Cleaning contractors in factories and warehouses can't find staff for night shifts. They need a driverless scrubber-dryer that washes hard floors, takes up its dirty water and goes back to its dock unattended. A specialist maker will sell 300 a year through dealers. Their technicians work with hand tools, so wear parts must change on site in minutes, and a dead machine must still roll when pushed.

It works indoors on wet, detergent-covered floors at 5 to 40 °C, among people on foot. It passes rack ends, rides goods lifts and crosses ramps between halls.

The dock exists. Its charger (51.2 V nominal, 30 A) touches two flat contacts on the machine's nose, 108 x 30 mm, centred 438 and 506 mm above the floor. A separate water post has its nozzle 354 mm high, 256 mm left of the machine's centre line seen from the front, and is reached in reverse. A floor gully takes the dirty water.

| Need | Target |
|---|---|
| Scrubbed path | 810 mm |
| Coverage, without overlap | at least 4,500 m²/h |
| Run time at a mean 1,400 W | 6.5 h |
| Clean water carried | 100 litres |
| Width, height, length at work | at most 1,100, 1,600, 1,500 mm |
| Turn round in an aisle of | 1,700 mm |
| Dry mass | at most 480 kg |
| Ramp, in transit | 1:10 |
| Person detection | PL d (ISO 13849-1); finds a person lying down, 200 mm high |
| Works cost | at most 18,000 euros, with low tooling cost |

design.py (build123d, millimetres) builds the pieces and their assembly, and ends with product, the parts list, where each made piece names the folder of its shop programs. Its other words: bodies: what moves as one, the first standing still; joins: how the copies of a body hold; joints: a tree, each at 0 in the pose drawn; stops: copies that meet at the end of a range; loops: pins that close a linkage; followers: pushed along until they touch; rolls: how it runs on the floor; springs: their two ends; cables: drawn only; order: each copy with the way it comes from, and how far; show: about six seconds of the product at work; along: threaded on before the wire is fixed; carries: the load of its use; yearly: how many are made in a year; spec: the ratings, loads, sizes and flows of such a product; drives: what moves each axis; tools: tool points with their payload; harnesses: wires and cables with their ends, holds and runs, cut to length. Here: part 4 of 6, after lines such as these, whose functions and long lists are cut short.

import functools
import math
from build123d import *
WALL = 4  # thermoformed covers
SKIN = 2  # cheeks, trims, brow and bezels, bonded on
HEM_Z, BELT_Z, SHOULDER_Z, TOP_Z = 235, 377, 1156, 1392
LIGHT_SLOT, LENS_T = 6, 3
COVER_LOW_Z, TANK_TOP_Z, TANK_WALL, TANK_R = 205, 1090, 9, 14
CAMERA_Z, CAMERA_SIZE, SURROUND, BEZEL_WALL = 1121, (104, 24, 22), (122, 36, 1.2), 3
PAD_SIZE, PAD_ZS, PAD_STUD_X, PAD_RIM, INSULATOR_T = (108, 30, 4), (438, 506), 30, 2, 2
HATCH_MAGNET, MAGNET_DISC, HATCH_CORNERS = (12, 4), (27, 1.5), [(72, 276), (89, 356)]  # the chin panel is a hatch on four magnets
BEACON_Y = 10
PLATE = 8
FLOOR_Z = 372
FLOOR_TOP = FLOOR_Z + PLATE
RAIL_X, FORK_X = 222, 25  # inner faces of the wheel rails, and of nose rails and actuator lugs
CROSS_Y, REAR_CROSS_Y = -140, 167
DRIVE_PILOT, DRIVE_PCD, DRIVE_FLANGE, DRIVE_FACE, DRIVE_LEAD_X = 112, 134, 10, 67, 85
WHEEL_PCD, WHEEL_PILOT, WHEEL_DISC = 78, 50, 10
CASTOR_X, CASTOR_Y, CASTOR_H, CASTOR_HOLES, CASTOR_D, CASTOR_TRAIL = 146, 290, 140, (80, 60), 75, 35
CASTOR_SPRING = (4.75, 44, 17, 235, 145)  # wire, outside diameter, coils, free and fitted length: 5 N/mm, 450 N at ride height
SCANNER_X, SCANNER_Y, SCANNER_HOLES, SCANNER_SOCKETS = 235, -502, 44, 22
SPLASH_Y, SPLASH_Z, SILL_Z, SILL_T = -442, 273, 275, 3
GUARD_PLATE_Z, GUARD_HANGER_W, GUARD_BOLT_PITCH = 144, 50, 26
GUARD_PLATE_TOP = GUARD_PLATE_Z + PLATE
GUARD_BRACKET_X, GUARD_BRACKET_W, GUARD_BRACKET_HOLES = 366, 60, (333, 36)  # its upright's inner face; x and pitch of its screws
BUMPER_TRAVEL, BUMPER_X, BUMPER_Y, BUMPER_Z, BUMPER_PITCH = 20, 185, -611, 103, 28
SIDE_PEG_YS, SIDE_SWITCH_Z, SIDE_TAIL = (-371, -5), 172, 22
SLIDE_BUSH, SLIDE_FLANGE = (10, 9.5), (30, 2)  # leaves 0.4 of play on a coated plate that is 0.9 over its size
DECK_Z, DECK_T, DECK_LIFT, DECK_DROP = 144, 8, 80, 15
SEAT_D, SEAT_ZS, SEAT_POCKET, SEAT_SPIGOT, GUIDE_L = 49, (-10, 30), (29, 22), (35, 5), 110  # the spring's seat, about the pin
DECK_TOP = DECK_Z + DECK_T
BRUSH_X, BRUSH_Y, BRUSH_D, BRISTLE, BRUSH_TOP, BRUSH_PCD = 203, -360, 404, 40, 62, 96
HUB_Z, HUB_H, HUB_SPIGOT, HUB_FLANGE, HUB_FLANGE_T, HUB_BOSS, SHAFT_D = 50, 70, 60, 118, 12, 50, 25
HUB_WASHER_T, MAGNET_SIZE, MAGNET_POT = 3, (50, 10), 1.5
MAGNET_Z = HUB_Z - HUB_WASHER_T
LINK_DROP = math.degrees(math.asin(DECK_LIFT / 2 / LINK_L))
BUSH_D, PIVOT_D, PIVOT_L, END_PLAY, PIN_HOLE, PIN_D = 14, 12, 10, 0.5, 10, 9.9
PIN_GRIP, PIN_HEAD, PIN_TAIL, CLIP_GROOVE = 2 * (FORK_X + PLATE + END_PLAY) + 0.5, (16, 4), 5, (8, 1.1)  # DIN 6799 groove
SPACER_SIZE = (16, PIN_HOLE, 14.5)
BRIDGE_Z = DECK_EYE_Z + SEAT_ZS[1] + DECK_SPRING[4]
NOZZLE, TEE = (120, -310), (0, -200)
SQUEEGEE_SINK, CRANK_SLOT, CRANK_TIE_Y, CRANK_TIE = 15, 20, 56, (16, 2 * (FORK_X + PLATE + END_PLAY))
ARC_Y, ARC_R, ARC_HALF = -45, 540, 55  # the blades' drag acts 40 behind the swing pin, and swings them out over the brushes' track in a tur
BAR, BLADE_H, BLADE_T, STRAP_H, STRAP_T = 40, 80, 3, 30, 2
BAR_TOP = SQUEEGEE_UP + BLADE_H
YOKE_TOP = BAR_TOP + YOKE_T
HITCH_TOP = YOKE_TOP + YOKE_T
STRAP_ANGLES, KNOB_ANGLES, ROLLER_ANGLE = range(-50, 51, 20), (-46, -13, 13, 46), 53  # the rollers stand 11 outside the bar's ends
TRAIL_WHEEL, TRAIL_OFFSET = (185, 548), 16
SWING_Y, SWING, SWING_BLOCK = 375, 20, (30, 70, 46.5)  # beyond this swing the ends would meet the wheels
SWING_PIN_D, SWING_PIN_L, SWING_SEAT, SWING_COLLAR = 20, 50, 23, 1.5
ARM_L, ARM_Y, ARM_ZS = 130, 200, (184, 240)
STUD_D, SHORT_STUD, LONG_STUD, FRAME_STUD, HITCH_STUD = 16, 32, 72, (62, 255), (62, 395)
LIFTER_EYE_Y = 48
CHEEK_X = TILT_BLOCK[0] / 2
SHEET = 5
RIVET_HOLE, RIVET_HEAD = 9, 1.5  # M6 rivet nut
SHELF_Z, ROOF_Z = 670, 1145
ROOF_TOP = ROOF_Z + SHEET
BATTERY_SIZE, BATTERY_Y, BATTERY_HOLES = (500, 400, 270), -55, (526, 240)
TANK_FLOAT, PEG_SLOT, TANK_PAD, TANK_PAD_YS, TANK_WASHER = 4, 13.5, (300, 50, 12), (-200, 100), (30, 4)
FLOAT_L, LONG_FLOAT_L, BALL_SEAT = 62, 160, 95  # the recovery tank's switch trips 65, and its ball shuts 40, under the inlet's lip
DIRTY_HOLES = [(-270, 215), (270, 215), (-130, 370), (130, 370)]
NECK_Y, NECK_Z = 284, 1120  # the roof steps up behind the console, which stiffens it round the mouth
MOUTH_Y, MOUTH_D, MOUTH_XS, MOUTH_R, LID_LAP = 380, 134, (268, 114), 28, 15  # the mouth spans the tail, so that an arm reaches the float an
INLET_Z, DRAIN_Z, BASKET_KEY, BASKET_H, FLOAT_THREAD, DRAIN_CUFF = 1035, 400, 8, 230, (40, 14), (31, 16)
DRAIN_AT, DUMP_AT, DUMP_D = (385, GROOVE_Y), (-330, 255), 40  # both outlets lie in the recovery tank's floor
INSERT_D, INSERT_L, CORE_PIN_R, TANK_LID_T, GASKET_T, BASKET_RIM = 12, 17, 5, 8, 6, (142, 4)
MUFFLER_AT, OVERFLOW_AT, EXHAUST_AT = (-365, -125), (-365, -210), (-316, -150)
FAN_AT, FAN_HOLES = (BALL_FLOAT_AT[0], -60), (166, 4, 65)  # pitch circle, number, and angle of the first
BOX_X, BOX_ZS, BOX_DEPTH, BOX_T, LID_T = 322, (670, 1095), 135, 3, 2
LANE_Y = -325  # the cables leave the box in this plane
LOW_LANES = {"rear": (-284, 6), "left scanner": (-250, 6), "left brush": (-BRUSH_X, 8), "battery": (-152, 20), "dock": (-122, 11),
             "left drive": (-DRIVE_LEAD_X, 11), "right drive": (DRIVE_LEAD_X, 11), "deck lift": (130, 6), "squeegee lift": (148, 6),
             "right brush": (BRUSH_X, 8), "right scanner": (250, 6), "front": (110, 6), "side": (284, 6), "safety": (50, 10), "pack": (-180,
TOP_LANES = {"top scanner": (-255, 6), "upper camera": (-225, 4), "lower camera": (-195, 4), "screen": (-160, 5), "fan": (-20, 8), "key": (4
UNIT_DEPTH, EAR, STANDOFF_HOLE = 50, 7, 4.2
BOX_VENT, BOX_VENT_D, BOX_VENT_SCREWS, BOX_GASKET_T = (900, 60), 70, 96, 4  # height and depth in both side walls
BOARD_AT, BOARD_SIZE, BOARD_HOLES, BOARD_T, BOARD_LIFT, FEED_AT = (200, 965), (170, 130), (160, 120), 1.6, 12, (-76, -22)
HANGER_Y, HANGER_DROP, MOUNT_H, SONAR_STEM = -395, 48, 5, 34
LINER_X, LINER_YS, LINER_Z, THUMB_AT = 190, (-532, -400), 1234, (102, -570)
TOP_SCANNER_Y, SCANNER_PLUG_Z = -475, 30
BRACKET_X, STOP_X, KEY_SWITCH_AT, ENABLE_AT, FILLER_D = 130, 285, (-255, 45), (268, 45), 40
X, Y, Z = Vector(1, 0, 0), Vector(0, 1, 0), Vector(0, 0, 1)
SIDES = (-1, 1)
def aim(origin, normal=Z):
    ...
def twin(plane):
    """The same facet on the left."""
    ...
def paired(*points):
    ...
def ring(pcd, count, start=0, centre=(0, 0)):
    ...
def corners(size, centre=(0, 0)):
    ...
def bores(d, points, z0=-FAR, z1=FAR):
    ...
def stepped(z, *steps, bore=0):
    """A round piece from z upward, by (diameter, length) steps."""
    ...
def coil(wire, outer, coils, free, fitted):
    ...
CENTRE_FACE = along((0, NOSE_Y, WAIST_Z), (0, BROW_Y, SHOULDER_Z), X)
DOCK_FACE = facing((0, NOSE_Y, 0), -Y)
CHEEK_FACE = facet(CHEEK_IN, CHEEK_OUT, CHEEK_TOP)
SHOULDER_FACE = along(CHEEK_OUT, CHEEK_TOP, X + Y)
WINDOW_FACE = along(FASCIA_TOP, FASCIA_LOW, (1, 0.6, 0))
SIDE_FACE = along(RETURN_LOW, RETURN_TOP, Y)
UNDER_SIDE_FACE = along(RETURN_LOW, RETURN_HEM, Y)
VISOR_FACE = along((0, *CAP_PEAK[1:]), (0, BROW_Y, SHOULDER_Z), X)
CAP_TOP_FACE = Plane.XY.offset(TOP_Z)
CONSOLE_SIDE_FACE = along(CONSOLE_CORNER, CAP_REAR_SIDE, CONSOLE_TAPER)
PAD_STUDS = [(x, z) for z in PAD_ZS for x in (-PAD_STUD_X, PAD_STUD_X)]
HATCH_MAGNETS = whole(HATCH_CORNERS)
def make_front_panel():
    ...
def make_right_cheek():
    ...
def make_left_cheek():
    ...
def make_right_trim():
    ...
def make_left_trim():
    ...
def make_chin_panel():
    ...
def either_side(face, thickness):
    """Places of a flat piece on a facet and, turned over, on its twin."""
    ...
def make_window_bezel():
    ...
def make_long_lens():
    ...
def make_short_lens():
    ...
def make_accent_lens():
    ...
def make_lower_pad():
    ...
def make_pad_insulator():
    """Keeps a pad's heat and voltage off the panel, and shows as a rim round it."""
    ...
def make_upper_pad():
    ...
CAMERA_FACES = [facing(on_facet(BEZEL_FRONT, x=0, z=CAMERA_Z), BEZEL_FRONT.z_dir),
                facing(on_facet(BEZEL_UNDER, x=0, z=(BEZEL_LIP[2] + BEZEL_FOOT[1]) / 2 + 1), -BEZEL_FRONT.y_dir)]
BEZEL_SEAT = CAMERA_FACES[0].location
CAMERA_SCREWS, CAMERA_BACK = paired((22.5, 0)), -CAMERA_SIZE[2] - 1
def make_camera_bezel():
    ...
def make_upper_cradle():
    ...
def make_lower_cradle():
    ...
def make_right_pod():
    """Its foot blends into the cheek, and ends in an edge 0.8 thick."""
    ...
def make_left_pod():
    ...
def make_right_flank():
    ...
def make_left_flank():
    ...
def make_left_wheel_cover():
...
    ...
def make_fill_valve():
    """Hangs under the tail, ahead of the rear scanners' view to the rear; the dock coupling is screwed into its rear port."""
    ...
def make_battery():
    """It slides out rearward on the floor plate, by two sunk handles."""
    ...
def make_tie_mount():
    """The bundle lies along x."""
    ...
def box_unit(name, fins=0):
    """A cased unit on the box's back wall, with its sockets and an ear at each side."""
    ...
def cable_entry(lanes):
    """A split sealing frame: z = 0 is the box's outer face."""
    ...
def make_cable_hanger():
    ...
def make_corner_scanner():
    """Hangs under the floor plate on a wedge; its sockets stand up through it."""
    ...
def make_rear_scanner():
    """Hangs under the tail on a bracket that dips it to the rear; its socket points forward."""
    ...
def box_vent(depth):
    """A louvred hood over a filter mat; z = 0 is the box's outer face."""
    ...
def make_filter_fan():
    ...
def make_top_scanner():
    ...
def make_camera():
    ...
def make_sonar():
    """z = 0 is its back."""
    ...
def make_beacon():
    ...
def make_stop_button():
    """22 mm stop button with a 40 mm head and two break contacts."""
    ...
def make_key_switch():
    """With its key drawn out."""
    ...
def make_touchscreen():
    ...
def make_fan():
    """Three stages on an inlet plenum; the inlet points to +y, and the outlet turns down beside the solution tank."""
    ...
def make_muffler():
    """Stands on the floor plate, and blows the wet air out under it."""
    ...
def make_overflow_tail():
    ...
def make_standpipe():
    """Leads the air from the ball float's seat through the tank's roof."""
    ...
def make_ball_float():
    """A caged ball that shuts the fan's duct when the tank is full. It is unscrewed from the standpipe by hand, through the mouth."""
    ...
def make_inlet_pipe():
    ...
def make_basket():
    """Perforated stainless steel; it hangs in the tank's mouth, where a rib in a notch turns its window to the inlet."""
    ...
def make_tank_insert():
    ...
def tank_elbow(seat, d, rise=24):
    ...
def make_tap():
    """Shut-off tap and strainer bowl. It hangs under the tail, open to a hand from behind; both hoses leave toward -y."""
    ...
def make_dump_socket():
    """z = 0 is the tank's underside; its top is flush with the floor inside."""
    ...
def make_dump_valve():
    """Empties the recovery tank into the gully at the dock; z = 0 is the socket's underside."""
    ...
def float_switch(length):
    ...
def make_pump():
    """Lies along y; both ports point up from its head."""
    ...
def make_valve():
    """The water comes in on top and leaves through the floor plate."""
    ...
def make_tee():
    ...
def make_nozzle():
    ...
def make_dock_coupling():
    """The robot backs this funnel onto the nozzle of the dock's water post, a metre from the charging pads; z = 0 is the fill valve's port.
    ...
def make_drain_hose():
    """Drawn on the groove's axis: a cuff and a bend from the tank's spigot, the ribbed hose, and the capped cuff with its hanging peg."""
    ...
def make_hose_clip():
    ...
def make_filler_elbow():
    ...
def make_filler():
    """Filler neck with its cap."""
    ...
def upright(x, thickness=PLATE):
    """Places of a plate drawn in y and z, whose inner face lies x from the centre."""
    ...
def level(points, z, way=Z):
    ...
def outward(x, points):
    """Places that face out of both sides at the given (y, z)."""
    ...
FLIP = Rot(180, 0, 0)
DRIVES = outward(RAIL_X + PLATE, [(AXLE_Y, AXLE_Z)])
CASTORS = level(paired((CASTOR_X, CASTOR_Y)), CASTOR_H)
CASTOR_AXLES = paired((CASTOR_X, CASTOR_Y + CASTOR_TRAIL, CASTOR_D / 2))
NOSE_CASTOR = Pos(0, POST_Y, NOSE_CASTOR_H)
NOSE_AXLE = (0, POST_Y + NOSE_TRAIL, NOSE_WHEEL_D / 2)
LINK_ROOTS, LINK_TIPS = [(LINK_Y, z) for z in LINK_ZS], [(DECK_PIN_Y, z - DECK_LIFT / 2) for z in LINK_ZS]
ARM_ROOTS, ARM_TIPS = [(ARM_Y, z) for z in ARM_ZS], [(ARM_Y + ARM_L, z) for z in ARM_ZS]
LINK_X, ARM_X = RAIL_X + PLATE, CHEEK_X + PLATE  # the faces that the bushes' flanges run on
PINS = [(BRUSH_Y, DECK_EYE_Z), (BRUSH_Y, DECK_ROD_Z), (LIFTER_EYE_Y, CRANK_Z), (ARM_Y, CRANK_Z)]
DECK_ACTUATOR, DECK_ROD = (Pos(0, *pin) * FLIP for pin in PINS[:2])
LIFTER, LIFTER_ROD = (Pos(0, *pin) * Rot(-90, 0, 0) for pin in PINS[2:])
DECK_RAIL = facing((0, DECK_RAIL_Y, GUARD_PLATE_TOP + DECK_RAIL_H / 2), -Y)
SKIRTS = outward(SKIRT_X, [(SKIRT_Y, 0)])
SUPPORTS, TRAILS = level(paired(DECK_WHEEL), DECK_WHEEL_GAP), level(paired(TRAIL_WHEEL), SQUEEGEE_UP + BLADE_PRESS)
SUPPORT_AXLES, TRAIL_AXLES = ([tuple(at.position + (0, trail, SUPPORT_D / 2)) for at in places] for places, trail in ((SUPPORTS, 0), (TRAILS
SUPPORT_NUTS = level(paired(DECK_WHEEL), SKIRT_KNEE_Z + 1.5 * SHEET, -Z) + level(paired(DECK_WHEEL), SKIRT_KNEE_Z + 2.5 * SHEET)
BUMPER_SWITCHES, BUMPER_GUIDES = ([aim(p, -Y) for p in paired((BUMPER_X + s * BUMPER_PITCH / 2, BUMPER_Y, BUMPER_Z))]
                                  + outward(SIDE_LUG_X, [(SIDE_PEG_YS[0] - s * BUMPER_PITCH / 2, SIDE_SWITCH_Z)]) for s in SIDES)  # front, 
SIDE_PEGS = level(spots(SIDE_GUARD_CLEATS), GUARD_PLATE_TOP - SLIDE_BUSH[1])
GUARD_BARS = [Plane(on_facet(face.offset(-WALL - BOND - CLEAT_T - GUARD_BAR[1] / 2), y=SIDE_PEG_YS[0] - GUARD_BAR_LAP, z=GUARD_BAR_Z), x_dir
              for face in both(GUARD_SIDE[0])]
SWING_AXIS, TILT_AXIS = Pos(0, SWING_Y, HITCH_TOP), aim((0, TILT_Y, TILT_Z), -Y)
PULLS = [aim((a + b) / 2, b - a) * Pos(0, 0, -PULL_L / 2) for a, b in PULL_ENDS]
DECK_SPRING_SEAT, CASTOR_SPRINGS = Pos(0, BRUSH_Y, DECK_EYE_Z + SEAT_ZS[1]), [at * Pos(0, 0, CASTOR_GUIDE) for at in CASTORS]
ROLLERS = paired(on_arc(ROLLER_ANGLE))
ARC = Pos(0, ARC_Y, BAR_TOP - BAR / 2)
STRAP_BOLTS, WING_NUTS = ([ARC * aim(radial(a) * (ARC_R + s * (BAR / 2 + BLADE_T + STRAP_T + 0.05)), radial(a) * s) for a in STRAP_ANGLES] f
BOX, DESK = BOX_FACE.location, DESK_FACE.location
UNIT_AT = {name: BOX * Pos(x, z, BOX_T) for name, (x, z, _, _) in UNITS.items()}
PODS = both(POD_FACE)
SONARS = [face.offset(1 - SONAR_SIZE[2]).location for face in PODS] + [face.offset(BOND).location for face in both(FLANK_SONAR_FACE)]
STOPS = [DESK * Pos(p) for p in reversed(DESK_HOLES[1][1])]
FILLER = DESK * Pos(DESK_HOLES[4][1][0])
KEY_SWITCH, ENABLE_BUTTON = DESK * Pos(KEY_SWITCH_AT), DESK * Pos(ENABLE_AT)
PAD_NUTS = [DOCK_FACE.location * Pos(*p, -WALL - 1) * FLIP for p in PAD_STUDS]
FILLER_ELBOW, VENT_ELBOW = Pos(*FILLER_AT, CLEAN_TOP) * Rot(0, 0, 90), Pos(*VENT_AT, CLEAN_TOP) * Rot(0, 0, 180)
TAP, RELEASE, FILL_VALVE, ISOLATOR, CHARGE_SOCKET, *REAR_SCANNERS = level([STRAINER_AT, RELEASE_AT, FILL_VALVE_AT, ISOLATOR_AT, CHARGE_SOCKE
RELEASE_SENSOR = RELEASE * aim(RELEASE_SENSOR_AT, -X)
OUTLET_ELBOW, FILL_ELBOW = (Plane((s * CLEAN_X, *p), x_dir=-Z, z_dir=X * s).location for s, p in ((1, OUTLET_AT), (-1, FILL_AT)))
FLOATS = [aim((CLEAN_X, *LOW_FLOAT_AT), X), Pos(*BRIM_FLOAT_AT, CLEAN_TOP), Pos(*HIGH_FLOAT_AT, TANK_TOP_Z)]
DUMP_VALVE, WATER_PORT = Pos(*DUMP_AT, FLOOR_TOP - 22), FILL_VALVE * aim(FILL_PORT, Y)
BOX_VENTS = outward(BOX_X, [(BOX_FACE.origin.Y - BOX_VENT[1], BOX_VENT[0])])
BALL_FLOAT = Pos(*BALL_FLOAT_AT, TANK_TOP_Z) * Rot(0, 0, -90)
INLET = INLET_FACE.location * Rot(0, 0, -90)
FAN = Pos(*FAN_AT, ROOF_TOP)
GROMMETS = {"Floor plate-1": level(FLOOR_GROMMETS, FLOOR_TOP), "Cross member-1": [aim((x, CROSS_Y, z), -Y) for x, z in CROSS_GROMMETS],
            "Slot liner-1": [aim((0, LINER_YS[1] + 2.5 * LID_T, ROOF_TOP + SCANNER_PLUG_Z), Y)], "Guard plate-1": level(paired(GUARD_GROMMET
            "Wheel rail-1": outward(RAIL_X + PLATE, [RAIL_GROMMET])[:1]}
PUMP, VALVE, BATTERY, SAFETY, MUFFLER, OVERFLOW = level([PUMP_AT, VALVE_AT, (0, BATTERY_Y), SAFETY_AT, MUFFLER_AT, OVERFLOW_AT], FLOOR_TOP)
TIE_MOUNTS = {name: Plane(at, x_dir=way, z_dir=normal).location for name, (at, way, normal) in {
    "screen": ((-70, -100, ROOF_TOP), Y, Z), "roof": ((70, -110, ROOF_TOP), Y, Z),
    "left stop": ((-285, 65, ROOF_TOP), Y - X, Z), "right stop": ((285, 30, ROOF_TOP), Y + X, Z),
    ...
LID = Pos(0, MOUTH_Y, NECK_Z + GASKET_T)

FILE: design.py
INSERTS = [*level(CLEAN_INSERTS, SHELF_Z), *level(DIRTY_HOLES, FLOOR_TOP), HOLDER * HOLDER_FOOT * FLIP]
# Screws by their job: size, and the place of each head. Those that clamp metal are set in medium-strength threadlocker.
SCREWS = {
    "drive": ("M8x18", [at * Pos(*p, DRIVE_FLANGE) for at in DRIVES for p in ring(DRIVE_PCD, 6)]),
    "hub": ("M8x20", level(BRUSH_AXES, MAGNET_Z - MAGNET_POT, -Z)),
    "recovery tank": ("M8x25", level(DIRTY_HOLES, FLOOR_Z - TANK_WASHER[1], -Z)),
    "lid knob": ("M8x20", [LID * Pos(0, 0, -2) * FLIP]),
    "hose holder": ("M8x20", [HOLDER * HOLDER_FOOT * Pos(0, 0, HOLDER_GRIP + 1)]),
    "wheel": ("M10x20", [at * Pos(*p, DRIVE_FACE + WHEEL_DISC) for at in DRIVES for p in ring(WHEEL_PCD, 5)]),
    "brush": ("M8x12", [at for centre in BRUSH_AXES for at in level(ring(BRUSH_PCD, 3, 0, centre), BRUSH_TOP, -Z)]),
    "brush motor": ("M8x18", level(BRUSH_MOTOR_SCREWS, DECK_TOP + 10)),
    "foot": ("M8x16", level(FOOT_HOLES, FLOOR_TOP + PLATE)),
    "tank peg": ("M8x12", level(CLEAN_INSERTS, SHELF_Z, -Z)),
    "guard frame": ("M8x16", [at for x, y in GUARD_HANGERS for at in outward(x + PLATE + SHEET, [(y, z) for z in GUARD_BOLT_ZS])]),
    "guard bracket": ("M8x14", level(GUARD_BRACKET_SCREWS, FLOOR_Z - PLATE, -Z)),
    "top plate": ("M8x16", level(FRAME_POSTS, ROOF_TOP)),
    "castor": ("M8x12", level(CASTOR_SCREWS, CASTOR_H - 4, -Z)),
    "battery": ("M8x12", level(corners(BATTERY_HOLES, (0, BATTERY_Y)), FLOOR_TOP + 4)),
    "swing stop": ("M8x10", level(SWING_STOPS, HITCH_TOP)),
    "skirt bracket": ("M6x12", level(SKIRT_BOLTS, DECK_Z - SHEET, -Z)),
    "wheel cover": ("M6x10", level(spots(WHEEL_COVER_CLEATS), FLOOR_Z - CLEAT_T, -Z)),
    "rail tab": ("M6x10", [DECK_RAIL.location * Pos(s * RAIL_TAB_X, 0, 2 * SHEET) for s in SIDES]),
    "box": ("M6x16", [BOX * Pos(*p, BOX_T) for p in BOX_SCREWS]),
    "side blade": ("M5x10", [at * Pos(*p, BLADE_T + STRAP_T) for at in SKIRTS for p in SKIRT_HOLES]),
    "pump": ("M5x10", level(PUMP_SCREWS, FLOOR_TOP + 4)),
    "top scanner": ("M5x10", level(TOP_SCANNER_SCREWS, ROOF_TOP + 4)),
    "liner": ("M5x8", level(LINER_SCREWS, ROOF_TOP + LID_T)),
    "fan": ("M5x10", level(ring(*FAN_HOLES, FAN_AT), ROOF_TOP + 5)),
    "bracket": ("M5x10", level(BRACKET_SCREWS, ROOF_TOP + SHEET)),
    "console": ("M5x10", [DESK * Pos(p) for p in DESK_SCREWS]),
    "tail": ("M5x10", level(TAIL_SCREWS, FLOOR_Z - 4, -Z)),
    "service": ("M5x10", level(SERVICE_SCREWS, FLOOR_Z - 4, -Z)),
    "safety": ("M5x10", level(SAFETY_SCREWS, FLOOR_TOP + 4)),
    "corner scanner": ("M5x14", level(SCANNER_SCREWS, FLOOR_TOP)),
    "unit": ("M4x10", [BOX * Pos(*p, BOX_T + 3) for p in UNIT_SCREWS]),
    "box lid": ("M4x10", outward(BOX_X + LID_T + 0.1, [(BOX_FACE.origin.Y - LID_SCREW_DEPTH, z) for z in LID_SCREW_ZS])),
    "box vent": ("M4x10", [at * Pos(0, s * BOX_VENT_SCREWS / 2, 3) for at in BOX_VENTS for s in SIDES]),
    "screen": ("M4x10", [DESK * Pos(*p, -WALL) * FLIP for p in SCREEN_HOLES]),
    "board": ("M3x6", [BOX * Pos(*p, BOARD_LIFT + BOARD_T) for p in BOARD_SCREWS]),
    **{job: ("M3x6", [face.location * Pos(*p, CAMERA_BACK - BEZEL_WALL) * FLIP for p in CAMERA_SCREWS]) for job, face in zip(("Upper camera", "Lower camera"), CAMERA_FACES)},
    "front guard": ("M5x20", level(spots(FRONT_GUARD_CLEATS), GUARD_PLATE_Z + SLIDE_BUSH[1] + SLIDE_FLANGE[1])),
    **{f"{hand} pegs": ("M5x20", [at * FLIP for at in pegs]) for hand, pegs in (("Left", SIDE_PEGS[:2]), ("Right", SIDE_PEGS[2:]))},
    "nose top": ("M5x12", level(spots(NOSE_TOP_CLEATS), ROOF_TOP)),
    "nose low": ("M5x16", level(spots(NOSE_LOW_CLEATS), FLOOR_Z, -Z)),
    "flank top": ("M5x12", level(spots(FLANK_TOP_CLEATS), ROOF_TOP)),
    "flank low": ("M5x16", level(spots(FLANK_LOW_CLEATS), FLOOR_Z, -Z)),
    "cap peg": ("M5x8", level(spots(CAP_REAR_CLEATS), ROOF_TOP, -Z)),

    "link root": ("pivot", outward(LINK_X + PIVOT_L, LINK_ROOTS)),
    "link tip": ("pivot", outward(LINK_X + PIVOT_L, LINK_TIPS)),
    "arm root": ("pivot", outward(ARM_X + PIVOT_L, ARM_ROOTS)),
    "arm tip": ("pivot", outward(ARM_X + PIVOT_L, ARM_TIPS)),
}
LOCK_NUTS = {"roller": level(ROLLERS, BAR_TOP, -Z),
             **{job: [at * Pos(0, 0, -PIVOT_L - PLATE) * FLIP for at in places] for job, (size, places) in SCREWS.items() if size == "pivot"}}
BOX_NUTS = [at * Pos(0, 0, -grip - BOX_T) * FLIP for job, grip in (("unit", 3), ("box lid", LID_T + 0.1), ("box vent", 3)) for at in SCREWS[job][1]]


def heads(size):
    return [at for kind, places in SCREWS.values() if kind == size for at in places]


if __name__ == "__main__":
    assembly = Compound(children=[
        Pos(0, 0, FLOOR_Z) * make_floor_plate(),  # Floor plate-1
        *[at * make_wheel_rail() for at in upright(RAIL_X)],  # Wheel rail
        *[at * make_nose_rail() for at in upright(FORK_X)],  # Nose rail
        aim((0, CROSS_Y + PLATE, 0), -Y) * make_cross_member(),  # Cross member-1
        aim((0, REAR_CROSS_Y + PLATE, 0), -Y) * make_rear_cross_member(),  # Rear cross member-1
        *[aim((0, SPLASH_Y + s * SHEET / 2, 0), Y * -s) * make_splash_plate() for s in SIDES],  # Splash plate
        *[aim((0, 0, SILL_Z + SILL_T * (s < 0))) * Rot(0, 90 - 90 * s, 0) * make_window_sill() for s in SIDES],  # Window sill
        *[at * Pos(y, 0) * make_guard_hanger() for x, y in GUARD_HANGERS for at in upright(x)],  # Guard hanger
        *[at * make_guard_bracket() for at in outward(GUARD_BRACKET_X, [(SIDE_PEG_YS[1], 0)])],  # Guard bracket
        Pos(0, 0, GUARD_PLATE_Z) * make_guard_plate(),  # Guard plate-1
        Pos(0, 0, CASTOR_H) * make_castor_plate(),  # Castor plate-1
        NOSE_CASTOR * make_nose_post(),  # Nose post-1
        *[at * Pos(LIFTER_EYE_Y, FLOOR_Z) * Rot(0, 0, 180) * make_tall_lug() for at in upright(FORK_X)],  # Tall lug
        *[at * Pos(BRUSH_Y, FLOOR_TOP) * make_spring_tower() for at in upright(FORK_X)],  # Spring tower
        Pos(0, BRUSH_Y, BRIDGE_Z) * make_spring_bridge(),  # Spring bridge-1
        Pos(0, *PINS[0]) * make_spring_seat(),  # Spring seat-1
        DECK_SPRING_SEAT * make_deck_spring(),  # Deck spring-1
        DECK_SPRING_SEAT * Pos(0, 0, SEAT_SPIGOT[1] + GUIDE_L) * shoulder_screw(GUIDE_L),  # Spring guide-1
        *[at * make_arm_lug() for at in upright(CHEEK_X)],  # Arm lug
        *[at * make_drive_housing() for at in DRIVES],  # Drive motor
        *[at * make_drive_output() for at in DRIVES],  # Drive output
        *[at * make_wheel() for at in DRIVES],  # Wheel
        *[at * make_castor_top() for at in CASTORS],  # Castor top
        *[at * make_castor_slider() for at in CASTORS],  # Castor slider
        *[at * coil(*CASTOR_SPRING) for at in CASTOR_SPRINGS],  # Castor spring
        *[at * make_castor_fork() for at in CASTORS],  # Castor fork
        *[aim(p, X) * make_castor_wheel() for p in CASTOR_AXLES],  # Castor wheel
        NOSE_CASTOR * make_nose_castor_top(),  # Nose castor top-1
        NOSE_CASTOR * make_nose_castor_fork(),  # Nose castor fork-1
        aim(NOSE_AXLE, X) * make_nose_castor_wheel(),  # Nose castor wheel-1
        Pos(0, 0, DECK_Z) * make_deck_plate(),  # Deck plate-1
        *[at * make_deck_rail() for at in (DECK_RAIL.location * Rot(0, 0, 180), DECK_RAIL.location)],  # Deck rail
        *[aim((s * RAIL_TAB_X, DECK_RAIL_Y - SHEET, GUARD_PLATE_TOP), -Y) * make_rail_tab() for s in SIDES],  # Rail tab
        *[at * make_deck_lug() for at in upright(RAIL_X)],  # Deck lug
        *[at * Pos(BRUSH_Y, DECK_TOP) * make_low_lug() for at in upright(FORK_X)],  # Low lug
        *[at * Pos(root) * Rot(0, 0, 180 + LINK_DROP) * make_deck_link() for at in upright(LINK_X + END_PLAY + 1) for root in LINK_ROOTS],  # Deck link
        *[at * make_bush() for x, ends in ((LINK_X, LINK_ROOTS), (LINK_X, LINK_TIPS), (ARM_X, ARM_ROOTS), (ARM_X, ARM_TIPS)) for at in outward(x + END_PLAY, ends)],  # Bush
        *[axis * at * make_swing_bush() for axis in (SWING_AXIS, TILT_AXIS) for at in (Location(), Pos(0, 0, SWING_BLOCK[2] + 2 * SWING_COLLAR) * FLIP)],  # Swing bush
        DECK_ACTUATOR * actuator_housing(DECK_RETRACTED),  # Deck actuator-1
        DECK_ROD * actuator_rod(DECK_RETRACTED),  # Deck actuator rod-1
        LIFTER * actuator_housing(LIFTER_RETRACTED),  # Squeegee actuator-1
        LIFTER_ROD * actuator_rod(LIFTER_RETRACTED),  # Squeegee actuator rod-1
        *[aim((PIN_GRIP / 2, *p), X) * make_clevis_pin() for p in PINS],  # Clevis pin
        *[aim((-PIN_GRIP / 2 - 0.05, *p), -X) * make_clip() for p in PINS],  # E-clip
        *[at * make_spacer() for p in PINS[1:] for at in outward(FORK_X - SPACER_SIZE[2] - 0.25, [p])],  # Spacer
        *[at * make_brush_motor() for at in level(BRUSH_AXES, DECK_TOP)],  # Brush motor
        *[at * make_brush_shaft() for at in level(BRUSH_AXES, HUB_Z)],  # Brush shaft
        *[at * Pos(SHAFT_D / 2 - 4, 0, KEY_Z) * make_key() for at in level(BRUSH_AXES, HUB_Z)],  # Key
        *[at * make_brush_hub() for at in level(BRUSH_AXES, HUB_Z)],  # Brush hub
        *[at * stepped(0, (40, HUB_WASHER_T), bore=9) for at in level(BRUSH_AXES, MAGNET_Z)],  # Hub washer
        *[at * make_hub_magnet() for at in level(BRUSH_AXES, MAGNET_Z, -Z)],  # Hub magnet
        *[at * make_brush() for at in level(BRUSH_AXES, 0)],  # Brush
        *[at * Pos(0, 0, -SHEET) * make_skirt_bracket() for at in SKIRTS],  # Skirt bracket
        *[at * make_side_skirt() for at in SKIRTS],  # Side skirt
        *[at * Pos(0, 0, BLADE_T) * make_skirt_retainer() for at in SKIRTS],  # Skirt retainer
        Pos(*TEE, DECK_TOP) * make_tee(),  # Water tee-1
        *[at * Rot(0, 0, 90) * make_nozzle() for at in level(paired(NOZZLE), DECK_TOP)],  # Water nozzle
        *[at * make_support_fork() for at in SUPPORTS],  # Support fork
        *[aim(p, X) * make_support_wheel() for p in SUPPORT_AXLES],  # Support wheel
        *[at * make_trail_stem() for at in TRAILS],  # Trail stem
        *[at * make_trail_fork() for at in TRAILS],  # Trail fork
        *[aim(p, X) * make_support_wheel() for p in TRAIL_AXLES],  # Trail wheel
        *[at * nut(12) for at in level(paired(TRAIL_WHEEL), YOKE_TOP)],  # Nut M12
        *[aim((s * BUMPER_X, BUMPER_Y + PLATE * (s > 0), 0), Y * -s) * make_bumper_lug() for s in SIDES],  # Bumper lug
        *[aim((s * SIDE_LUG_X + PLATE * (s < 0), SIDE_PEG_YS[0], 0), -X) * make_side_lug() for s in SIDES],  # Side lug
        *[at * make_bumper_switch() for at in BUMPER_SWITCHES],  # Bumper switch
        *[at * make_switch_plunger() for at in BUMPER_SWITCHES],  # Switch plunger
        *[at * make_bumper_spring() for at in BUMPER_GUIDES],  # Bumper spring
        *[at * make_slide_bush() for at in level(spots(FRONT_GUARD_CLEATS), GUARD_PLATE_Z) + SIDE_PEGS],  # Slide bush
        *[at * make_spring_pilot() for at in BUMPER_GUIDES],  # Spring pilot
        *[at * spring_stud(LONG_STUD) for at in level(paired(HITCH_STUD), HITCH_TOP)],  # Long stud
        *[at * spring_stud(SHORT_STUD) for at in level(paired(FRAME_STUD), CASTOR_H, -Z)],  # Short stud
        *[at * make_squeegee_spring() for at in PULLS],  # Squeegee spring
        *[at * nut(10) for places in LOCK_NUTS.values() for at in places],  # Nut M10
        *[at * Pos(ARM_ROOTS[0]) * make_squeegee_link() for at in upright(ARM_X + END_PLAY + 1)],  # Squeegee link
        *[at * Pos(ARM_ROOTS[1]) * make_bell_crank() for at in upright(ARM_X + END_PLAY + 1)],  # Bell crank
        aim((-CRANK_TIE[1] / 2, ARM_Y + CRANK_TIE_Y, ARM_ZS[1]), X) * make_crank_tie(),  # Crank tie-1
        *[at * make_carrier_cheek() for at in upright(CHEEK_X)],  # Carrier cheek
        TILT_AXIS * Pos(0, 0, SWING_COLLAR) * make_tilt_block(),  # Tilt block-1
        SWING_AXIS * Pos(0, 0, SWING_COLLAR) * make_swing_block(),  # Swing block-1
        *[axis * Pos(0, 0, SWING_PIN_L) * make_swing_pin() for axis in (SWING_AXIS, TILT_AXIS)],  # Swing pin
        Pos(0, SWING_Y, YOKE_TOP) * FLIP * nut(16),  # Nut M16-1
        Pos(0, 0, YOKE_TOP) * make_hitch(),  # Hitch-1
        Pos(0, 0, BAR_TOP) * make_yoke(),  # Yoke-1
        Pos(*on_arc(0), YOKE_TOP) * make_suction_spigot(),  # Suction spigot-1
        ARC * make_squeegee_bar(),  # Squeegee bar-1
        ARC * make_front_blade(),  # Front blade-1
        ARC * make_rear_blade(),  # Rear blade-1
        *[ARC * aim(radial(s * ARC_HALF) * ARC_R, radial(s * (ARC_HALF + 90))) * make_end_flap() for s in SIDES],  # End flap
        ARC * make_front_strap(),  # Front strap-1
        ARC * make_rear_strap(),  # Rear strap-1
        *[at * make_strap_bolt() for at in STRAP_BOLTS],  # Strap bolt
        *[at * make_wing_nut() for at in WING_NUTS],  # Wing nut
        *[Pos(*on_arc(a), HITCH_TOP if on_arc(a) in HITCH_KNOBS else YOKE_TOP) * make_star_knob() for a in KNOB_ANGLES],  # Star knob
        *[at * make_end_roller() for at in level(ROLLERS, YOKE_TOP + ROLLER_L / 2)],  # End roller
        *[at * shoulder_screw(ROLLER_L) for at in level(ROLLERS, YOKE_TOP + ROLLER_L)],  # Roller pin
        BATTERY * make_battery(),  # Battery-1
        PUMP * make_pump(),  # Pump-1
        VALVE * make_valve(),  # Solenoid valve-1
        FILL_VALVE * make_fill_valve(),  # Fill valve-1
        WATER_PORT * make_dock_coupling(),  # Dock coupling-1
        *[at * nut(16, thin=True) for at in (*(at * Rot(0, 0, 30) for at in SUPPORT_NUTS), *(at * Pos(0, 0, -PLATE) * FLIP for at in BUMPER_SWITCHES))],  # Thin nut
        *[at * make_corner_scanner() for at in level(paired((SCANNER_X, SCANNER_Y)), FLOOR_Z)],  # Corner scanner
        *[at * make_rear_scanner() for at in REAR_SCANNERS],  # Rear scanner
        SAFETY * make_safety_controller(),  # Safety controller-1
        RELEASE * make_release_base(),  # Brake release-1
        RELEASE * Pos(RELEASE_PIVOT) * make_release_lever(),  # Release lever-1
        RELEASE_SENSOR * make_release_sensor(),  # Release sensor-1
        ISOLATOR * make_isolator(),  # Battery isolator-1
        ISOLATOR * make_isolator_handle(),  # Isolator handle-1
        CHARGE_SOCKET * make_charge_socket(),  # Charge socket-1
        MUFFLER * make_muffler(),  # Muffler-1
        OVERFLOW * make_overflow_tail(),  # Overflow tail-1
        *[at * stepped(-PLATE - 2, (GROMMET_HOLE, PLATE + 2), (29, 2), bore=21) for places in GROMMETS.values() for at in places],  # Grommet
        *[at * make_post_foot() for at in level(FRAME_POSTS, FLOOR_TOP)],  # Post foot
        *[at * make_post_cap() for at in level(FRAME_POSTS, ROOF_Z - PLATE)],  # Post cap
        *[at * make_front_post() for at in level(FRAME_POSTS[:2], FLOOR_TOP + PLATE)],  # Front post
        *[at * make_rear_post() for at in level(FRAME_POSTS[2:], FLOOR_TOP + PLATE)],  # Rear post
        *[BOX * Pos(*p, -RIVET_HEAD) * make_rivet_nut() for p in BOX_SCREWS],  # Rivet nut
        Pos(0, 0, SHELF_Z - SHEET) * make_shelf(),  # Shelf-1
        Pos(0, 0, ROOF_Z) * make_top_plate(),  # Top plate-1
        Location() * make_solution_tank(),  # Solution tank-1
        Location() * make_recovery_tank(),  # Recovery tank-1
        *[at * make_tank_insert() for at in INSERTS],  # Tank insert
        *[at * stepped(-PLATE, (LIMITER_D, PLATE), TANK_WASHER, bore=8.4) for at in level(DIRTY_HOLES, FLOOR_Z, -Z)],  # Tank washer
        *[Pos(0, y, ROOF_Z - TANK_PAD[2]) * make_tank_pad() for y in TANK_PAD_YS],  # Tank pad
        TAP * make_tap(),  # Tap and strainer-1
        *[at * tank_elbow(16, 12) for at in (OUTLET_ELBOW, FILL_ELBOW)],  # Tank elbow
        *[at * make_filler_elbow() for at in (FILLER_ELBOW, VENT_ELBOW)],  # Filler elbow
        FLOATS[0] * float_switch(FLOAT_L),  # Side float switch-1
        FLOATS[1] * float_switch(FLOAT_L),  # Float switch-1
        FLOATS[2] * float_switch(LONG_FLOAT_L),  # Long float switch-1
        BALL_FLOAT * make_standpipe(),  # Standpipe-1
        BALL_FLOAT * make_ball_float(),  # Ball float-1
        INLET * make_inlet_pipe(),  # Inlet pipe-1
        Pos(*DUMP_AT, FLOOR_TOP) * make_dump_socket(),  # Dump socket-1
        DUMP_VALVE * make_dump_valve(),  # Dump valve-1
        Pos(0, MOUTH_Y, NECK_Z) * make_basket(),  # Basket-1
        LID * Pos(0, 0, -GASKET_T) * make_lid_gasket(),  # Lid gasket-1
        LID * make_tank_lid(),  # Tank lid-1
        LID * FLIP * stepped(0, (25, 2), bore=8.4),  # Sealing washer-1
        LID * Pos(0, 0, TANK_LID_T) * unit(stepped(0, (18, 14), (40, 12)), less=bores(8, [(0, 0)], 0, 16)),  # Lid knob-1
        Pos(*DRAIN_AT, FLOOR_TOP) * stepped(-DRAIN_CUFF[1], (25, DRAIN_CUFF[1] + TANK_WALL), bore=21),  # Drain spigot-1
        GROOVE.location * make_drain_hose(),  # Drain hose-1
        Pos(*DRAIN_AT, FLOOR_TOP - 14) * make_hose_clip(),  # Hose clip-1
        HOLDER * make_hose_holder(),  # Hose holder-1
        HOLDER * HOLDER_FOOT * stepped(0, (LIMITER_D, HOLDER_GRIP), (13.5, 1), bore=8.4),  # Compression limiter-1
        FAN * make_fan(),  # Suction fan-1
        Pos(0, TOP_SCANNER_Y, ROOF_TOP) * make_top_scanner(),  # Top scanner-1
        Pos(0, 0, LINER_Z - LID_T) * make_slot_liner(),  # Slot liner-1
        *[Pos(s * BRACKET_X, 0, ROOF_TOP) * make_console_bracket() for s in SIDES],  # Console bracket
        BOX * make_electronics_box(),  # Electronics box-1
        *[at * press_nut(4) for at in BOX_NUTS],  # Press nut M4
        BOX * Pos(0, 0, BOX_DEPTH) * make_box_lid(),  # Box lid-1
        BOX * Pos(0, 0, BOX_DEPTH - BOX_GASKET_T) * make_box_gasket(),  # Box gasket-1
        BOX_VENTS[0] * box_vent(16),  # Outlet filter-1
        BOX_VENTS[1] * make_filter_fan(),  # Filter fan-1
        aim((0, LANE_Y, BOX_ZS[0]), -Z) * cable_entry(LOW_LANES),  # Lower cable entry-1
        Pos(0, LANE_Y, BOX_ZS[1]) * cable_entry(TOP_LANES),  # Upper cable entry-1
        *[at * make_cable_hanger() for at in level(paired((BRUSH_X, HANGER_Y)), BOX_ZS[0], -Z)],  # Cable clamp
        *[at * make_tie_mount() for at in TIE_MOUNTS.values()],  # Tie mount

        UNIT_AT["computer"] * box_unit("computer", 17),  # Computer-1
        UNIT_AT["power"] * box_unit("power"),  # Power unit-1
        UNIT_AT["converter"] * box_unit("converter", 5),  # Converter-1
        UNIT_AT["traction"] * box_unit("traction", 21),  # Traction driver-1
        *[UNIT_AT[side + " brush"] * box_unit("left brush", 5) for side in ("left", "right")],  # Brush driver
        *[BOX * Pos(p) * stepped(0, (STANDOFF_HOLE, BOARD_LIFT), bore=3) for p in BOARD_SCREWS],  # Standoff
        BOX * Pos(*BOARD_AT, BOARD_LIFT) * make_control_board(),  # Control board-1
        DOCK_FACE.location * make_front_panel(),  # Front panel-1
        twin(CHEEK_FACE).location * make_left_cheek(),  # Left cheek-1
        CHEEK_FACE.location * make_right_cheek(),  # Right cheek-1
        twin(SHOULDER_FACE).location * make_left_trim(),  # Left trim-1
        SHOULDER_FACE.location * make_right_trim(),  # Right trim-1
        DOCK_FACE.location * make_chin_panel(),  # Chin panel-1
        *[DOCK_FACE.location * Pos(*p, -WALL) * stepped(0, HATCH_MAGNET) for p in HATCH_MAGNETS],  # Hatch magnet
        *[DOCK_FACE.location * Pos(*p, -WALL - 0.1) * FLIP * stepped(0, MAGNET_DISC) for p in HATCH_MAGNETS],  # Magnet disc
        *[at * make_window_bezel() for at in either_side(WINDOW_FACE, SKIN)],  # Window bezel
        *[at * make_long_lens() for at in either_side(CENTRE_FACE, LENS_T)],  # Long lens
        *[at * make_short_lens() for at in either_side(DOCK_FACE, LENS_T)],  # Short lens
        *[seat.location * make_long_light_board() for seat in LONG_SEATS],  # Long light board
        *[seat.location * make_short_light_board() for seat in SHORT_SEATS],  # Short light board
        BEZEL_SEAT * make_camera_bezel(),  # Camera bezel-1
        *[face.location * make_camera() for face in CAMERA_FACES],  # Depth camera
        CAMERA_FACES[0].location * make_upper_cradle(),  # Upper cradle-1
        CAMERA_FACES[1].location * make_lower_cradle(),  # Lower cradle-1
        PODS[0].location * make_left_pod(),  # Left pod-1
        PODS[1].location * make_right_pod(),  # Right pod-1
        *[at * make_sonar() for at in SONARS],  # Ultrasonic sensor
        DOCK_FACE.location * Pos(0, PAD_ZS[0], INSULATOR_T) * make_lower_pad(),  # Lower pad-1
        DOCK_FACE.location * Pos(0, PAD_ZS[1], INSULATOR_T) * make_upper_pad(),  # Upper pad-1
        *[DOCK_FACE.location * Pos(0, z) * make_pad_insulator() for z in PAD_ZS],  # Pad insulator
        *[DOCK_FACE.location * Pos(*p, INSULATOR_T) * FLIP * stepped(0, (6.5, 1), (5, 19)) for p in PAD_STUDS],  # Pad stud
        *[at * stepped(-1, (15, 1), bore=5.3) for at in PAD_NUTS],  # Pad washer
        *[at * nut(5) for at in PAD_NUTS],  # Nut M5
        *[at * Pos(0, 0, 5.7) * nut(5) for at in PAD_NUTS[::2]],  # Nut M5
        *[at * nut(5) for at in level(paired((BRUSH_X, HANGER_Y)), BOX_ZS[0] + BOX_T)],  # Nut M5
        *[at * make_nose_top_cleat() for at in NOSE_TOP_CLEATS],  # Nose top cleat
        *[at * make_nose_low_cleat() for at in NOSE_LOW_CLEATS],  # Nose low cleat
        twin(SIDE_FACE).location * make_left_flank(),  # Left flank-1
        SIDE_FACE.location * make_right_flank(),  # Right flank-1
        *[at * make_flank_top_cleat() for at in FLANK_TOP_CLEATS],  # Flank top cleat
        *[at * make_flank_low_cleat() for at in FLANK_LOW_CLEATS],  # Flank low cleat
        twin(UNDER_SIDE_FACE).offset(-WALL).location * make_left_wheel_cover(),  # Left wheel cover-1
        UNDER_SIDE_FACE.offset(-WALL).location * make_right_wheel_cover(),  # Right wheel cover-1
        *[at * make_wheel_cover_cleat() for at in WHEEL_COVER_CLEATS],  # Wheel cover cleat
        CAP_TOP_FACE.location * make_cap(),  # Cap-1
        VISOR_FACE.location * make_visor(),  # Visor-1
        VISOR_FACE.location * make_brow(),  # Brow-1
        *[at * make_cap_front_cleat() for at in CAP_FRONT_CLEATS],  # Cap front cleat
        *[at * stepped(-10, (5, 10), (10, 6), (20, 11)) for at in level(paired(THUMB_AT), LINER_Z - LID_T, -Z)],  # Thumb screw
        *[at * make_cap_rear_cleat() for at in CAP_REAR_CLEATS],  # Cap rear cleat
        Pos(0, BEACON_Y, TOP_Z) * make_beacon(),  # Beacon-1
        *[at * Pos(0, 0, -WALL) * FLIP * nut(22, thin=True) for at in (Pos(0, BEACON_Y, TOP_Z), *STOPS, KEY_SWITCH, ENABLE_BUTTON)],  # Panel nut
        Location() * make_console(),  # Console-1
        *[at * make_accent_lens() for at in either_side(CONSOLE_SIDE_FACE, LENS_T)],  # Accent lens
        *[face.location * stepped(-20, (11, 20 - WALL), (LAMP_D - 0.1, WALL - 1)) for face in ACCENT_FACES],  # Accent lamp
        *[at * make_stop_button() for at in STOPS],  # Stop button
        DESK * Pos(SCREEN_AT) * make_touchscreen(),  # Touchscreen-1
        FILLER * make_filler(),  # Filler neck-1
        *[at * nut(FILLER_D, thin=True) for at in (FILLER * Pos(0, 0, -WALL) * FLIP, *level([MUFFLER_AT, OVERFLOW_AT], FLOOR_Z, -Z))],  # Filler nut
        KEY_SWITCH * make_key_switch(),  # Key switch-1
        ENABLE_BUTTON * stepped(-47, (21, 34), (22, 13), (30, 9), (22, 5)),  # Enable button-1
        GUARD_SEAT.location * make_front_guard(),  # Front guard-1
        twin(GUARD_SIDE[0]).location * make_left_guard(),  # Left guard-1
        GUARD_SIDE[0].location * make_right_guard(),  # Right guard-1
        *[at * make_guard_cleat() for at in FRONT_GUARD_CLEATS],  # Guard cleat
        *[at * make_side_guard_cleat() for at in SIDE_GUARD_CLEATS],  # Side guard cleat
        *[at * make_guard_bar() for at in GUARD_BARS],  # Guard bar
        *[at * press_nut(5) for places in CLEAT_NUT_SEATS.values() for at in places],  # Press nut M5
        *[at * screw("ISO4762", 10, 20) for at in heads("M10x20")],  # Screw M10x20
        *[at * screw("ISO4762", 8, 25) for at in heads("M8x25")],  # Screw M8x25
        *[at * screw("ISO4762", 8, 20) for at in heads("M8x20")],  # Screw M8x20
        *[at * screw("ISO4762", 8, 18) for at in heads("M8x18")],  # Screw M8x18
        *[at * screw("ISO4762", 8, 16) for at in heads("M8x16")],  # Screw M8x16
        *[at * screw("ISO4762", 8, 14) for at in heads("M8x14")],  # Screw M8x14
        *[at * screw("ISO4762", 8, 12) for at in heads("M8x12")],  # Screw M8x12
        *[at * screw("ISO4762", 8, 10) for at in heads("M8x10")],  # Screw M8x10
        *[at * screw("ISO4762", 6, 16) for at in heads("M6x16")],  # Screw M6x16
        *[at * screw("ISO4762", 6, 12) for at in heads("M6x12")],  # Screw M6x12
        *[at * screw("ISO4762", 6, 10) for at in heads("M6x10")],  # Screw M6x10
        *[at * screw("ISO4762", 5, 20) for at in heads("M5x20")],  # Screw M5x20
        *[at * screw("ISO7380", 5, 14) for at in heads("M5x14")],  # Screw M5x14
        *[at * screw("ISO7380", 5, 10) for at in heads("M5x10")],  # Screw M5x10
        *[at * screw("ISO7380", 4, 10) for at in heads("M4x10")],  # Screw M4x10
        *[at * screw("ISO7380", 3, 6) for at in heads("M3x6")],  # Screw M3x6
        *[at * screw("ISO4762", 5, 16) for at in heads("M5x16")],  # Screw M5x16
        *[at * screw("ISO4762", 5, 12) for at in heads("M5x12")],  # Screw M5x12
        *[at * screw("ISO4762", 5, 8) for at in heads("M5x8")],  # Screw M5x8
        *[at * shoulder_screw(PIVOT_L) for at in heads("pivot")],  # Screw pivot
    ])


# ================================================================ parts list
def each(piece, *numbers):
    """Names of copies: 1 to n if one number is given, else the listed ones."""
    return [f"{piece}-{k}" for k in (range(1, numbers[0] + 1) if len(numbers) == 1 else numbers)]


def screws(*jobs):
    count, names = {}, {}
    for job, (size, places) in SCREWS.items():
        names[job] = [f"Screw {size}-{count.get(size, 0) + k + 1}" for k in range(len(places))]
        count[size] = count.get(size, 0) + len(places)
    return [name for job in jobs for name in names[job]]


def lock_nuts(*jobs):
    owners = [job for job, places in LOCK_NUTS.items() for _ in places]
    return [f"Nut M10-{k + 1}" for k, job in enumerate(owners) if job in jobs]


def grommets(owner):
    owners = [name for name, places in GROMMETS.items() for _ in places]
    return [f"Grommet-{k + 1}" for k, name in enumerate(owners) if name == owner]


def mounts(*names):
    return [f"Tie mount-{list(TIE_MOUNTS).index(name) + 1}" for name in names]


def made(material, finish, *names):
    return {name: {"folder": name.lower().replace(" ", "_"), "material": material, "finish": finish} for name in names}


def bought(name, material, finish, grams, *threads):
    return {"bought": name, "material": material, "finish": finish, "grams": grams, **({"threads": list(threads)} if threads else {})}


def thread(male, d, pitch, z0, z1, at=(0, 0)):
    return {"male": male, "d": d, "pitch": pitch, "from": [*at, z0], "to": [*at, z1]}


DARK, GREY, SILVER, BLACK, CYAN, COATED = "#555657 paint", "#7b7c7d paint", "#c2c3c4 paint", "#17181a paint", "#35f0f5 plastic", "#1d1e20 paint"
DRIVE = "brushless wheel motor 48 V 650 W, planetary gearbox 22:1, spring-applied brake with release lever, encoder, IP65"
BRUSH_DRIVE = "brushless gear motor 48 V 560 W, gearbox 11.3:1, 265 rpm, IP65"
DECK_DRIVE = "electric linear actuator 24 V 3 A, 1500 N, 12 mm/s, stroke 100, with potentiometer and end switches"
LIFTER_DRIVE = "electric linear actuator 24 V 2 A, 1000 N, 10 mm/s, stroke 40, with potentiometer and end switches"
CASTOR = "spring-loaded swivel castor, top plate 100 x 84, 75 x 38 polyurethane, 200 kg, preload 450 N, 5 N/mm, travel 45"
NOSE = "swivel castor, stem M16, 80 x 42 polyurethane, 250 kg"
SUPPORT = "fixed castor, stem M16 x 1.5 with two flats, 50 x 18 polyurethane"
TRAIL = "swivel castor, stem M12 x 40, 50 x 18 polyurethane"
BUMPER_SWITCH = "safety plunger switch M16 x 1.5, 2 NC with positive opening after 2 mm, travel 24, IP67, with M8 plug"
BRAKE_RELEASE = "brake release hand lever, latching past centre, with two Bowden cables and an M12 sensor port"
ISOLATOR_SWITCH = "battery isolator switch 60 V 250 A, lockable, with detents, M8 studs under boots, IP67"
PIECES = {
    **made("mild steel S235", COATED, "Floor plate", "Wheel rail", "Nose rail", "Cross member", "Rear cross member", "Castor plate", "Nose post", "Tall lug",
           "Arm lug", "Deck plate", "Deck rail", "Rail tab", "Deck lug", "Low lug", "Skirt bracket", "Carrier cheek", "Swing block", "Post foot", "Front post",
           "Rear post", "Splash plate", "Shelf", "Top plate", "Console bracket", "Spring tower", "Spring bridge", "Bumper lug", "Tilt block", "Post cap",
           "Guard plate", "Guard hanger", "Guard bracket", "Side lug", "Window sill"),
    **made("spring steel", "zinc steel", "Deck spring"),
    **made("stainless steel 304", "stainless steel", "Squeegee spring", "Bumper spring"),
    **made("stainless steel 304", "stainless steel", "Deck link", "Squeegee link", "Bell crank", "Crank tie", "Skirt retainer", "Yoke", "Hitch", "Suction spigot", "Front strap", "Rear strap"),
    **made("free-cutting steel 11SMnPb30", "zinc steel", "Clevis pin"),
    **made("aluminium 6061-T6", "aluminium", "Brush hub", "Squeegee bar", "Spring seat"),
    **made("aluminium 5052-H32", "aluminium", "Electronics box", "Box lid"),
    **made("aluminium 5052-H32", BLACK, "Slot liner"),
    **made("copper", "copper", "Lower pad", "Upper pad"),
    **made("phenolic laminate", "#3a3431 plastic", "Pad insulator"),
    **made("acetal (POM)", "white plastic", "Spacer"),
    **made("rubber NBR", "#c8504c rubber", "Front blade", "Rear blade", "End flap", "Side skirt"),
    **made("foam", "black rubber", "Lid gasket", "Box gasket", "Tank pad"),
    **made("HDPE", "#7b7c7d plastic", "Recovery tank"),
    **made("HDPE", "white plastic", "Solution tank"),
    **made("ABS", DARK, "Front panel", "Chin panel", "Cap", "Brow", "Console", "Camera bezel"),
    **made("ABS", GREY, "Left flank", "Right flank", "Front guard", "Left guard", "Right guard", "Window bezel", "Left wheel cover", "Right wheel cover"),
    **made("ABS", SILVER, "Left cheek", "Right cheek"),
    **made("ABS", BLACK, "Left trim", "Right trim", "Visor"),
    **made("acrylic", CYAN, "Long lens", "Short lens", "Accent lens"),
    **made("acrylic", "clear", "Tank lid"),
    **made("PA12", GREY, "Left pod", "Right pod", "Hose holder"),
    **made("PA12", "black plastic", "Upper cradle", "Lower cradle"),
    **made("stainless steel 304", "stainless steel", "Nose top cleat", "Nose low cleat", "Flank top cleat", "Flank low cleat", "Guard cleat", "Cap front cleat", "Cap rear cleat",
           "Wheel cover cleat", "Side guard cleat", "Guard bar"),
    **made("FR4", "green", "Control board"),
    **made("FR4", "white", "Long light board", "Short light board"),
    "Drive motor": bought(DRIVE, "aluminium and steel", "black paint", 9500),
    "Drive output": bought(DRIVE, "steel", "steel", 1700, *(thread(False, 10, 1.5, DRIVE_FACE, 54, p) for p in ring(WHEEL_PCD, 5))),
    "Wheel": bought("drive wheel 254 x 76, non-marking polyurethane on a steel rim", "polyurethane", "#3a3a3c rubber", 6500),
    "Castor top": bought(CASTOR, "steel", "zinc steel", 700),
    "Castor slider": bought(CASTOR, "steel", "zinc steel", 450),
    "Castor spring": bought(CASTOR, "spring steel", "zinc steel", 200),
    "Castor fork": bought(CASTOR, "steel", "zinc steel", 700),
    "Castor wheel": bought(CASTOR, "polyurethane", "#3a3a3c rubber", 500),
    "Nose castor top": bought(NOSE, "steel", "blackened steel", 400, thread(True, 16, 2, 0, 28)),
    "Nose castor fork": bought(NOSE, "steel", "blackened steel", 650),
    "Nose castor wheel": bought(NOSE, "polyurethane", "#3a3a3c rubber", 400),
    "Support fork": bought(SUPPORT, "stainless steel", "stainless steel", 120, thread(True, 16, 1.5, *SUPPORT_STEM)),
    "Trail stem": bought(TRAIL, "stainless steel", "stainless steel", 75, thread(True, 12, 1.75, *TRAIL_STEM)),
    "Trail fork": bought(TRAIL, "stainless steel", "stainless steel", 110),
    "Trail wheel": bought(TRAIL, "polyurethane", "#3a3a3c rubber", 45),
    "Bumper switch": bought(BUMPER_SWITCH, "stainless steel", "stainless steel", 90, thread(True, 16, 1.5, -18, -1)),
    "Switch plunger": bought(BUMPER_SWITCH, "stainless steel", "stainless steel", 15),
    "Slide bush": bought("flanged spacer bush 5.3 x 10 x 9.5, flange 30 x 2, PTFE-coated", "brass", "dark grey plastic", 16),
    "Spring pilot": bought("spring pilot 16 x 14, M10 stud, hexagon socket", "stainless steel", "stainless steel", 24, thread(True, 10, 1.5, 0, -PLATE)),
    **{name: bought(f"spring anchor stud M10 with eye, {height} high", "stainless steel", "stainless steel", grams, thread(True, 10, 1.5, 0, -PLATE))
       for name, height, grams in (("Short stud", SHORT_STUD, 30), ("Long stud", LONG_STUD, 95))},
    "Brake release": bought(BRAKE_RELEASE, "steel", "zinc steel", 420, {"male": False, "d": 12, "pitch": 1, "from": [-17, *RELEASE_SENSOR_AT[1:]], "to": [-5.1, *RELEASE_SENSOR_AT[1:]]}),
    "Release sensor": bought("inductive safety sensor M12 x 1, 24 V, range 4, OSSD pair, PL d, IP67, with M12 plug", "stainless steel", "#e0b81e plastic", 30, thread(True, 12, 1, 0, 10)),
    "Battery isolator": bought(ISOLATOR_SWITCH, "PBT", "black plastic", 190),
    "Isolator handle": bought(ISOLATOR_SWITCH, "PBT", "red plastic", 25),
    "Charge socket": bought("charging socket SB50, 60 V 50 A, touch-safe, in a bulkhead housing with dust cap and lead", "PC", "#2a62b8 plastic", 170),
    "Hatch magnet": bought("neodymium disc magnet 12 x 4, 30 N, epoxy-coated", "neodymium", "black plastic", 3.4),
    "Magnet disc": bought("counter disc 27 x 1.5 for a magnet", "steel", "zinc steel", 6.7),
    "Tank washer": bought("shoulder washer 8.4 x 30 x 4, sleeve 11 x 8", "stainless steel", "stainless steel", 23),
    "Release lever": bought(BRAKE_RELEASE, "steel", "red plastic", 120),
    "Strap bolt": bought("cup square bolt DIN 603 M6 x 60", "stainless steel", "stainless steel", 16, thread(True, 6, 1, -42, -60)),
    "Wing nut": bought("wing nut DIN 315 M6", "stainless steel", "stainless steel", 8, thread(False, 6, 1, 0, 8)),
    "Spring guide": bought(f"shoulder screw ISO 7379 12 x {GUIDE_L}, M10", "stainless steel", "stainless steel", 120, thread(True, 10, 1.5, -GUIDE_L, -GUIDE_L - 16)),
    "Support wheel": bought(SUPPORT, "polyurethane", "#3a3a3c rubber", 45),
    "End roller": bought("wall roller 84 x 34, bore 12, polyurethane", "polyurethane", "#4a4a4c plastic", 190),
    "Deck actuator": bought(DECK_DRIVE, "aluminium and zinc", "aluminium", 1200),
    "Deck actuator rod": bought(DECK_DRIVE, "stainless steel", "chrome", 280),
    "Squeegee actuator": bought(LIFTER_DRIVE, "aluminium and zinc", "aluminium", 700),
    "Squeegee actuator rod": bought(LIFTER_DRIVE, "stainless steel", "chrome", 200),
    "Brush motor": bought(BRUSH_DRIVE, "aluminium and steel", "#3c3d3f paint", 10500),
    "Brush shaft": bought(BRUSH_DRIVE, "stainless steel", "stainless steel", 850, thread(False, 8, 1.25, SHAFT_END, 24)),
    "Key": bought("parallel key DIN 6885 B 8 x 7 x 50", "stainless steel", "stainless steel", 22),
    "Hub washer": bought("shaft end washer 9 x 40 x 3", "stainless steel", "stainless steel", 28),
    "Hub magnet": bought("ferrite pot magnet 50 x 10, counterbored for M8, 180 N", "steel", "zinc steel", 85),
    "Brush": bought("disc brush 404 mm (16 inch), polypropylene bristles, with a steel plate for a magnetic hub", "PP and steel", "black plastic", 3000),
    "Bush": bought("dry-running polymer collar bush, bore 12, seat 14, 9 long", "acetal", "dark grey plastic", 1),
    "Screw pivot": bought("shoulder screw ISO 7379 12 x 10, M10", "stainless steel", "stainless steel", 35, thread(True, 10, 1.5, -PIVOT_L, -PIVOT_L - 16)),
    "Roller pin": bought("shoulder screw ISO 7379 12 x 35, M10", "stainless steel", "stainless steel", 57, thread(True, 10, 1.5, -ROLLER_L, -ROLLER_L - 16)),
    "Swing pin": bought("shoulder screw ISO 7379 20 x 50, M16", "stainless steel", "stainless steel", 225, thread(True, 16, 2, -SWING_PIN_L, -SWING_PIN_L - 22)),
    "Swing bush": bought("dry-running polymer collar bush, bore 20, seat 23, 16.5 long", "acetal", "dark grey plastic", 3),
    "Star knob": bought("star knob 40, tall, M8 x 30 stud", "PA6", "black plastic", 55, thread(True, 8, 1.25, 0, -30)),
    "Lid knob": bought("mushroom knob 40, M8 threaded bush", "PA6", "black plastic", 25, thread(False, 8, 1.25, 0, 16)),
    "Thumb screw": bought("knurled thumb screw M5 x 10", "stainless steel", "stainless steel", 28, thread(True, 5, 0.8, 0, -10)),
    "Battery": bought("LiFePO4 battery pack 51.2 V 200 Ah, steel case, with BMS protection and charge gauge on isolated CAN, thermistor and 125 A fuse, and a charge port with its own 40 A fuse that wakes a flat pack", "steel", "#2b3a55 paint", 90000),
    "Power unit": bought("power distribution unit 48 V 100 A, with key input, main and charge contactors, charger detection, precharge and branch fuses", "aluminium", "#c8641e plastic", 1500),
    "Converter": bought("DC/DC converter 48 V to 24 V, 400 W, current-limited", "aluminium", "aluminium", 500),
    "Traction driver": bought("dual servo driver 48 V, 2 x 15 A, 30 A peak, brake outputs, encoder pass-through, CAN", "aluminium", "black paint", 1400),
    "Brush driver": bought("brushless motor driver 48 V 15 A, 25 A peak, CAN", "aluminium", "black paint", 400),
    "Computer": bought("navigation computer 24 V 40 W, fused input, with gyro, CAN, 2 Ethernet, and supplies for 1 PoE+ port and 3 USB ports", "aluminium", "aluminium", 1200),
    "Top scanner": bought("3D laser scanner, 120 degrees, powered over Ethernet", "aluminium", "black plastic", 750),
    "Corner scanner": bought("2D safety laser scanner 24 V 4 W, 270 degrees, OSSD pair, 4 switched fields, Ethernet, on a 5 degree wedge", "aluminium", "black plastic", 280,
                             *(thread(False, 5, 0.8, 0, -10, p) for p in paired((SCANNER_HOLES / 2, 0)))),
    "Rear scanner": bought("2D safety laser scanner 24 V 4 W, 270 degrees, OSSD pair, 4 switched fields, with swivelling socket and 30 degree bracket", "aluminium", "black plastic", 300),
    "Safety controller": bought("two-channel safety controller 24 V, PL d, IP67: speed monitor for 2 encoders, 5 OSSD pairs, 6 contact pairs, "
                                "short-circuit-proof sensor supplies and field outputs, 2 force-guided relay outputs 8 A", "aluminium", "#e0b81e plastic", 850),
    "Filter fan": bought("filter fan 80 mm, 24 V 4 W, 50 m3/h, IP54", "ABS", "black plastic", 180),
    "Outlet filter": bought("outlet filter 80 mm, IP54", "ABS", "black plastic", 50),
    "Depth camera": bought("stereo depth camera, USB-C", "aluminium", "#26282c plastic", 75, *(thread(False, 3, 0.5, CAMERA_BACK, CAMERA_BACK + 5, p) for p in CAMERA_SCREWS)),
    "Ultrasonic sensor": bought("twin ultrasonic sensor 24 V, IP67", "ABS", "#a9aaab plastic", 30),
    "Beacon": bought("dome beacon 24 V 2 W, M22 stem", "PC", "chrome", 110, thread(True, 22, 1.5, -18, -0.5)),
    "Accent lamp": bought("panel LED lamp 8 mm, 24 V 0.3 W, cyan", "PC", CYAN, 4),
    "Stop button": bought("emergency stop button 22 mm, 40 mm head, twist release, 2 NC, with plug", "PA6", "red plastic", 56, thread(True, 22, 1.5, -13, -0.5)),
    "Key switch": bought("compact panel key switch 22 mm, maintained, 1 NO, 60 V, with plug", "PA6", "black plastic", 58, thread(True, 22, 1.5, -13, -0.5)),
    "Enable button": bought("three-position enabling button 22 mm, hold to run, 2 contacts, with plug", "PA6", "#e0b81e plastic", 45, thread(True, 22, 1.5, -13, -0.5)),
    "Panel nut": bought("panel nut M22 x 1.5", "PA6", "grey plastic", 4, thread(False, 22, 1.5, 0, 6)),
    "Touchscreen": bought("7 inch touchscreen, IP65, USB-C", "aluminium and glass", "black plastic", 520,
                          *(thread(False, 4, 0.7, 0, 9, p) for p in paired((SCREEN_HOLES[1][0], 0)))),
    "Suction fan": bought("three-stage bypass vacuum turbine 48 V 650 W in a closed housing, brushless with its driver, plenum and outlet elbow", "aluminium", "zinc steel", 3600),
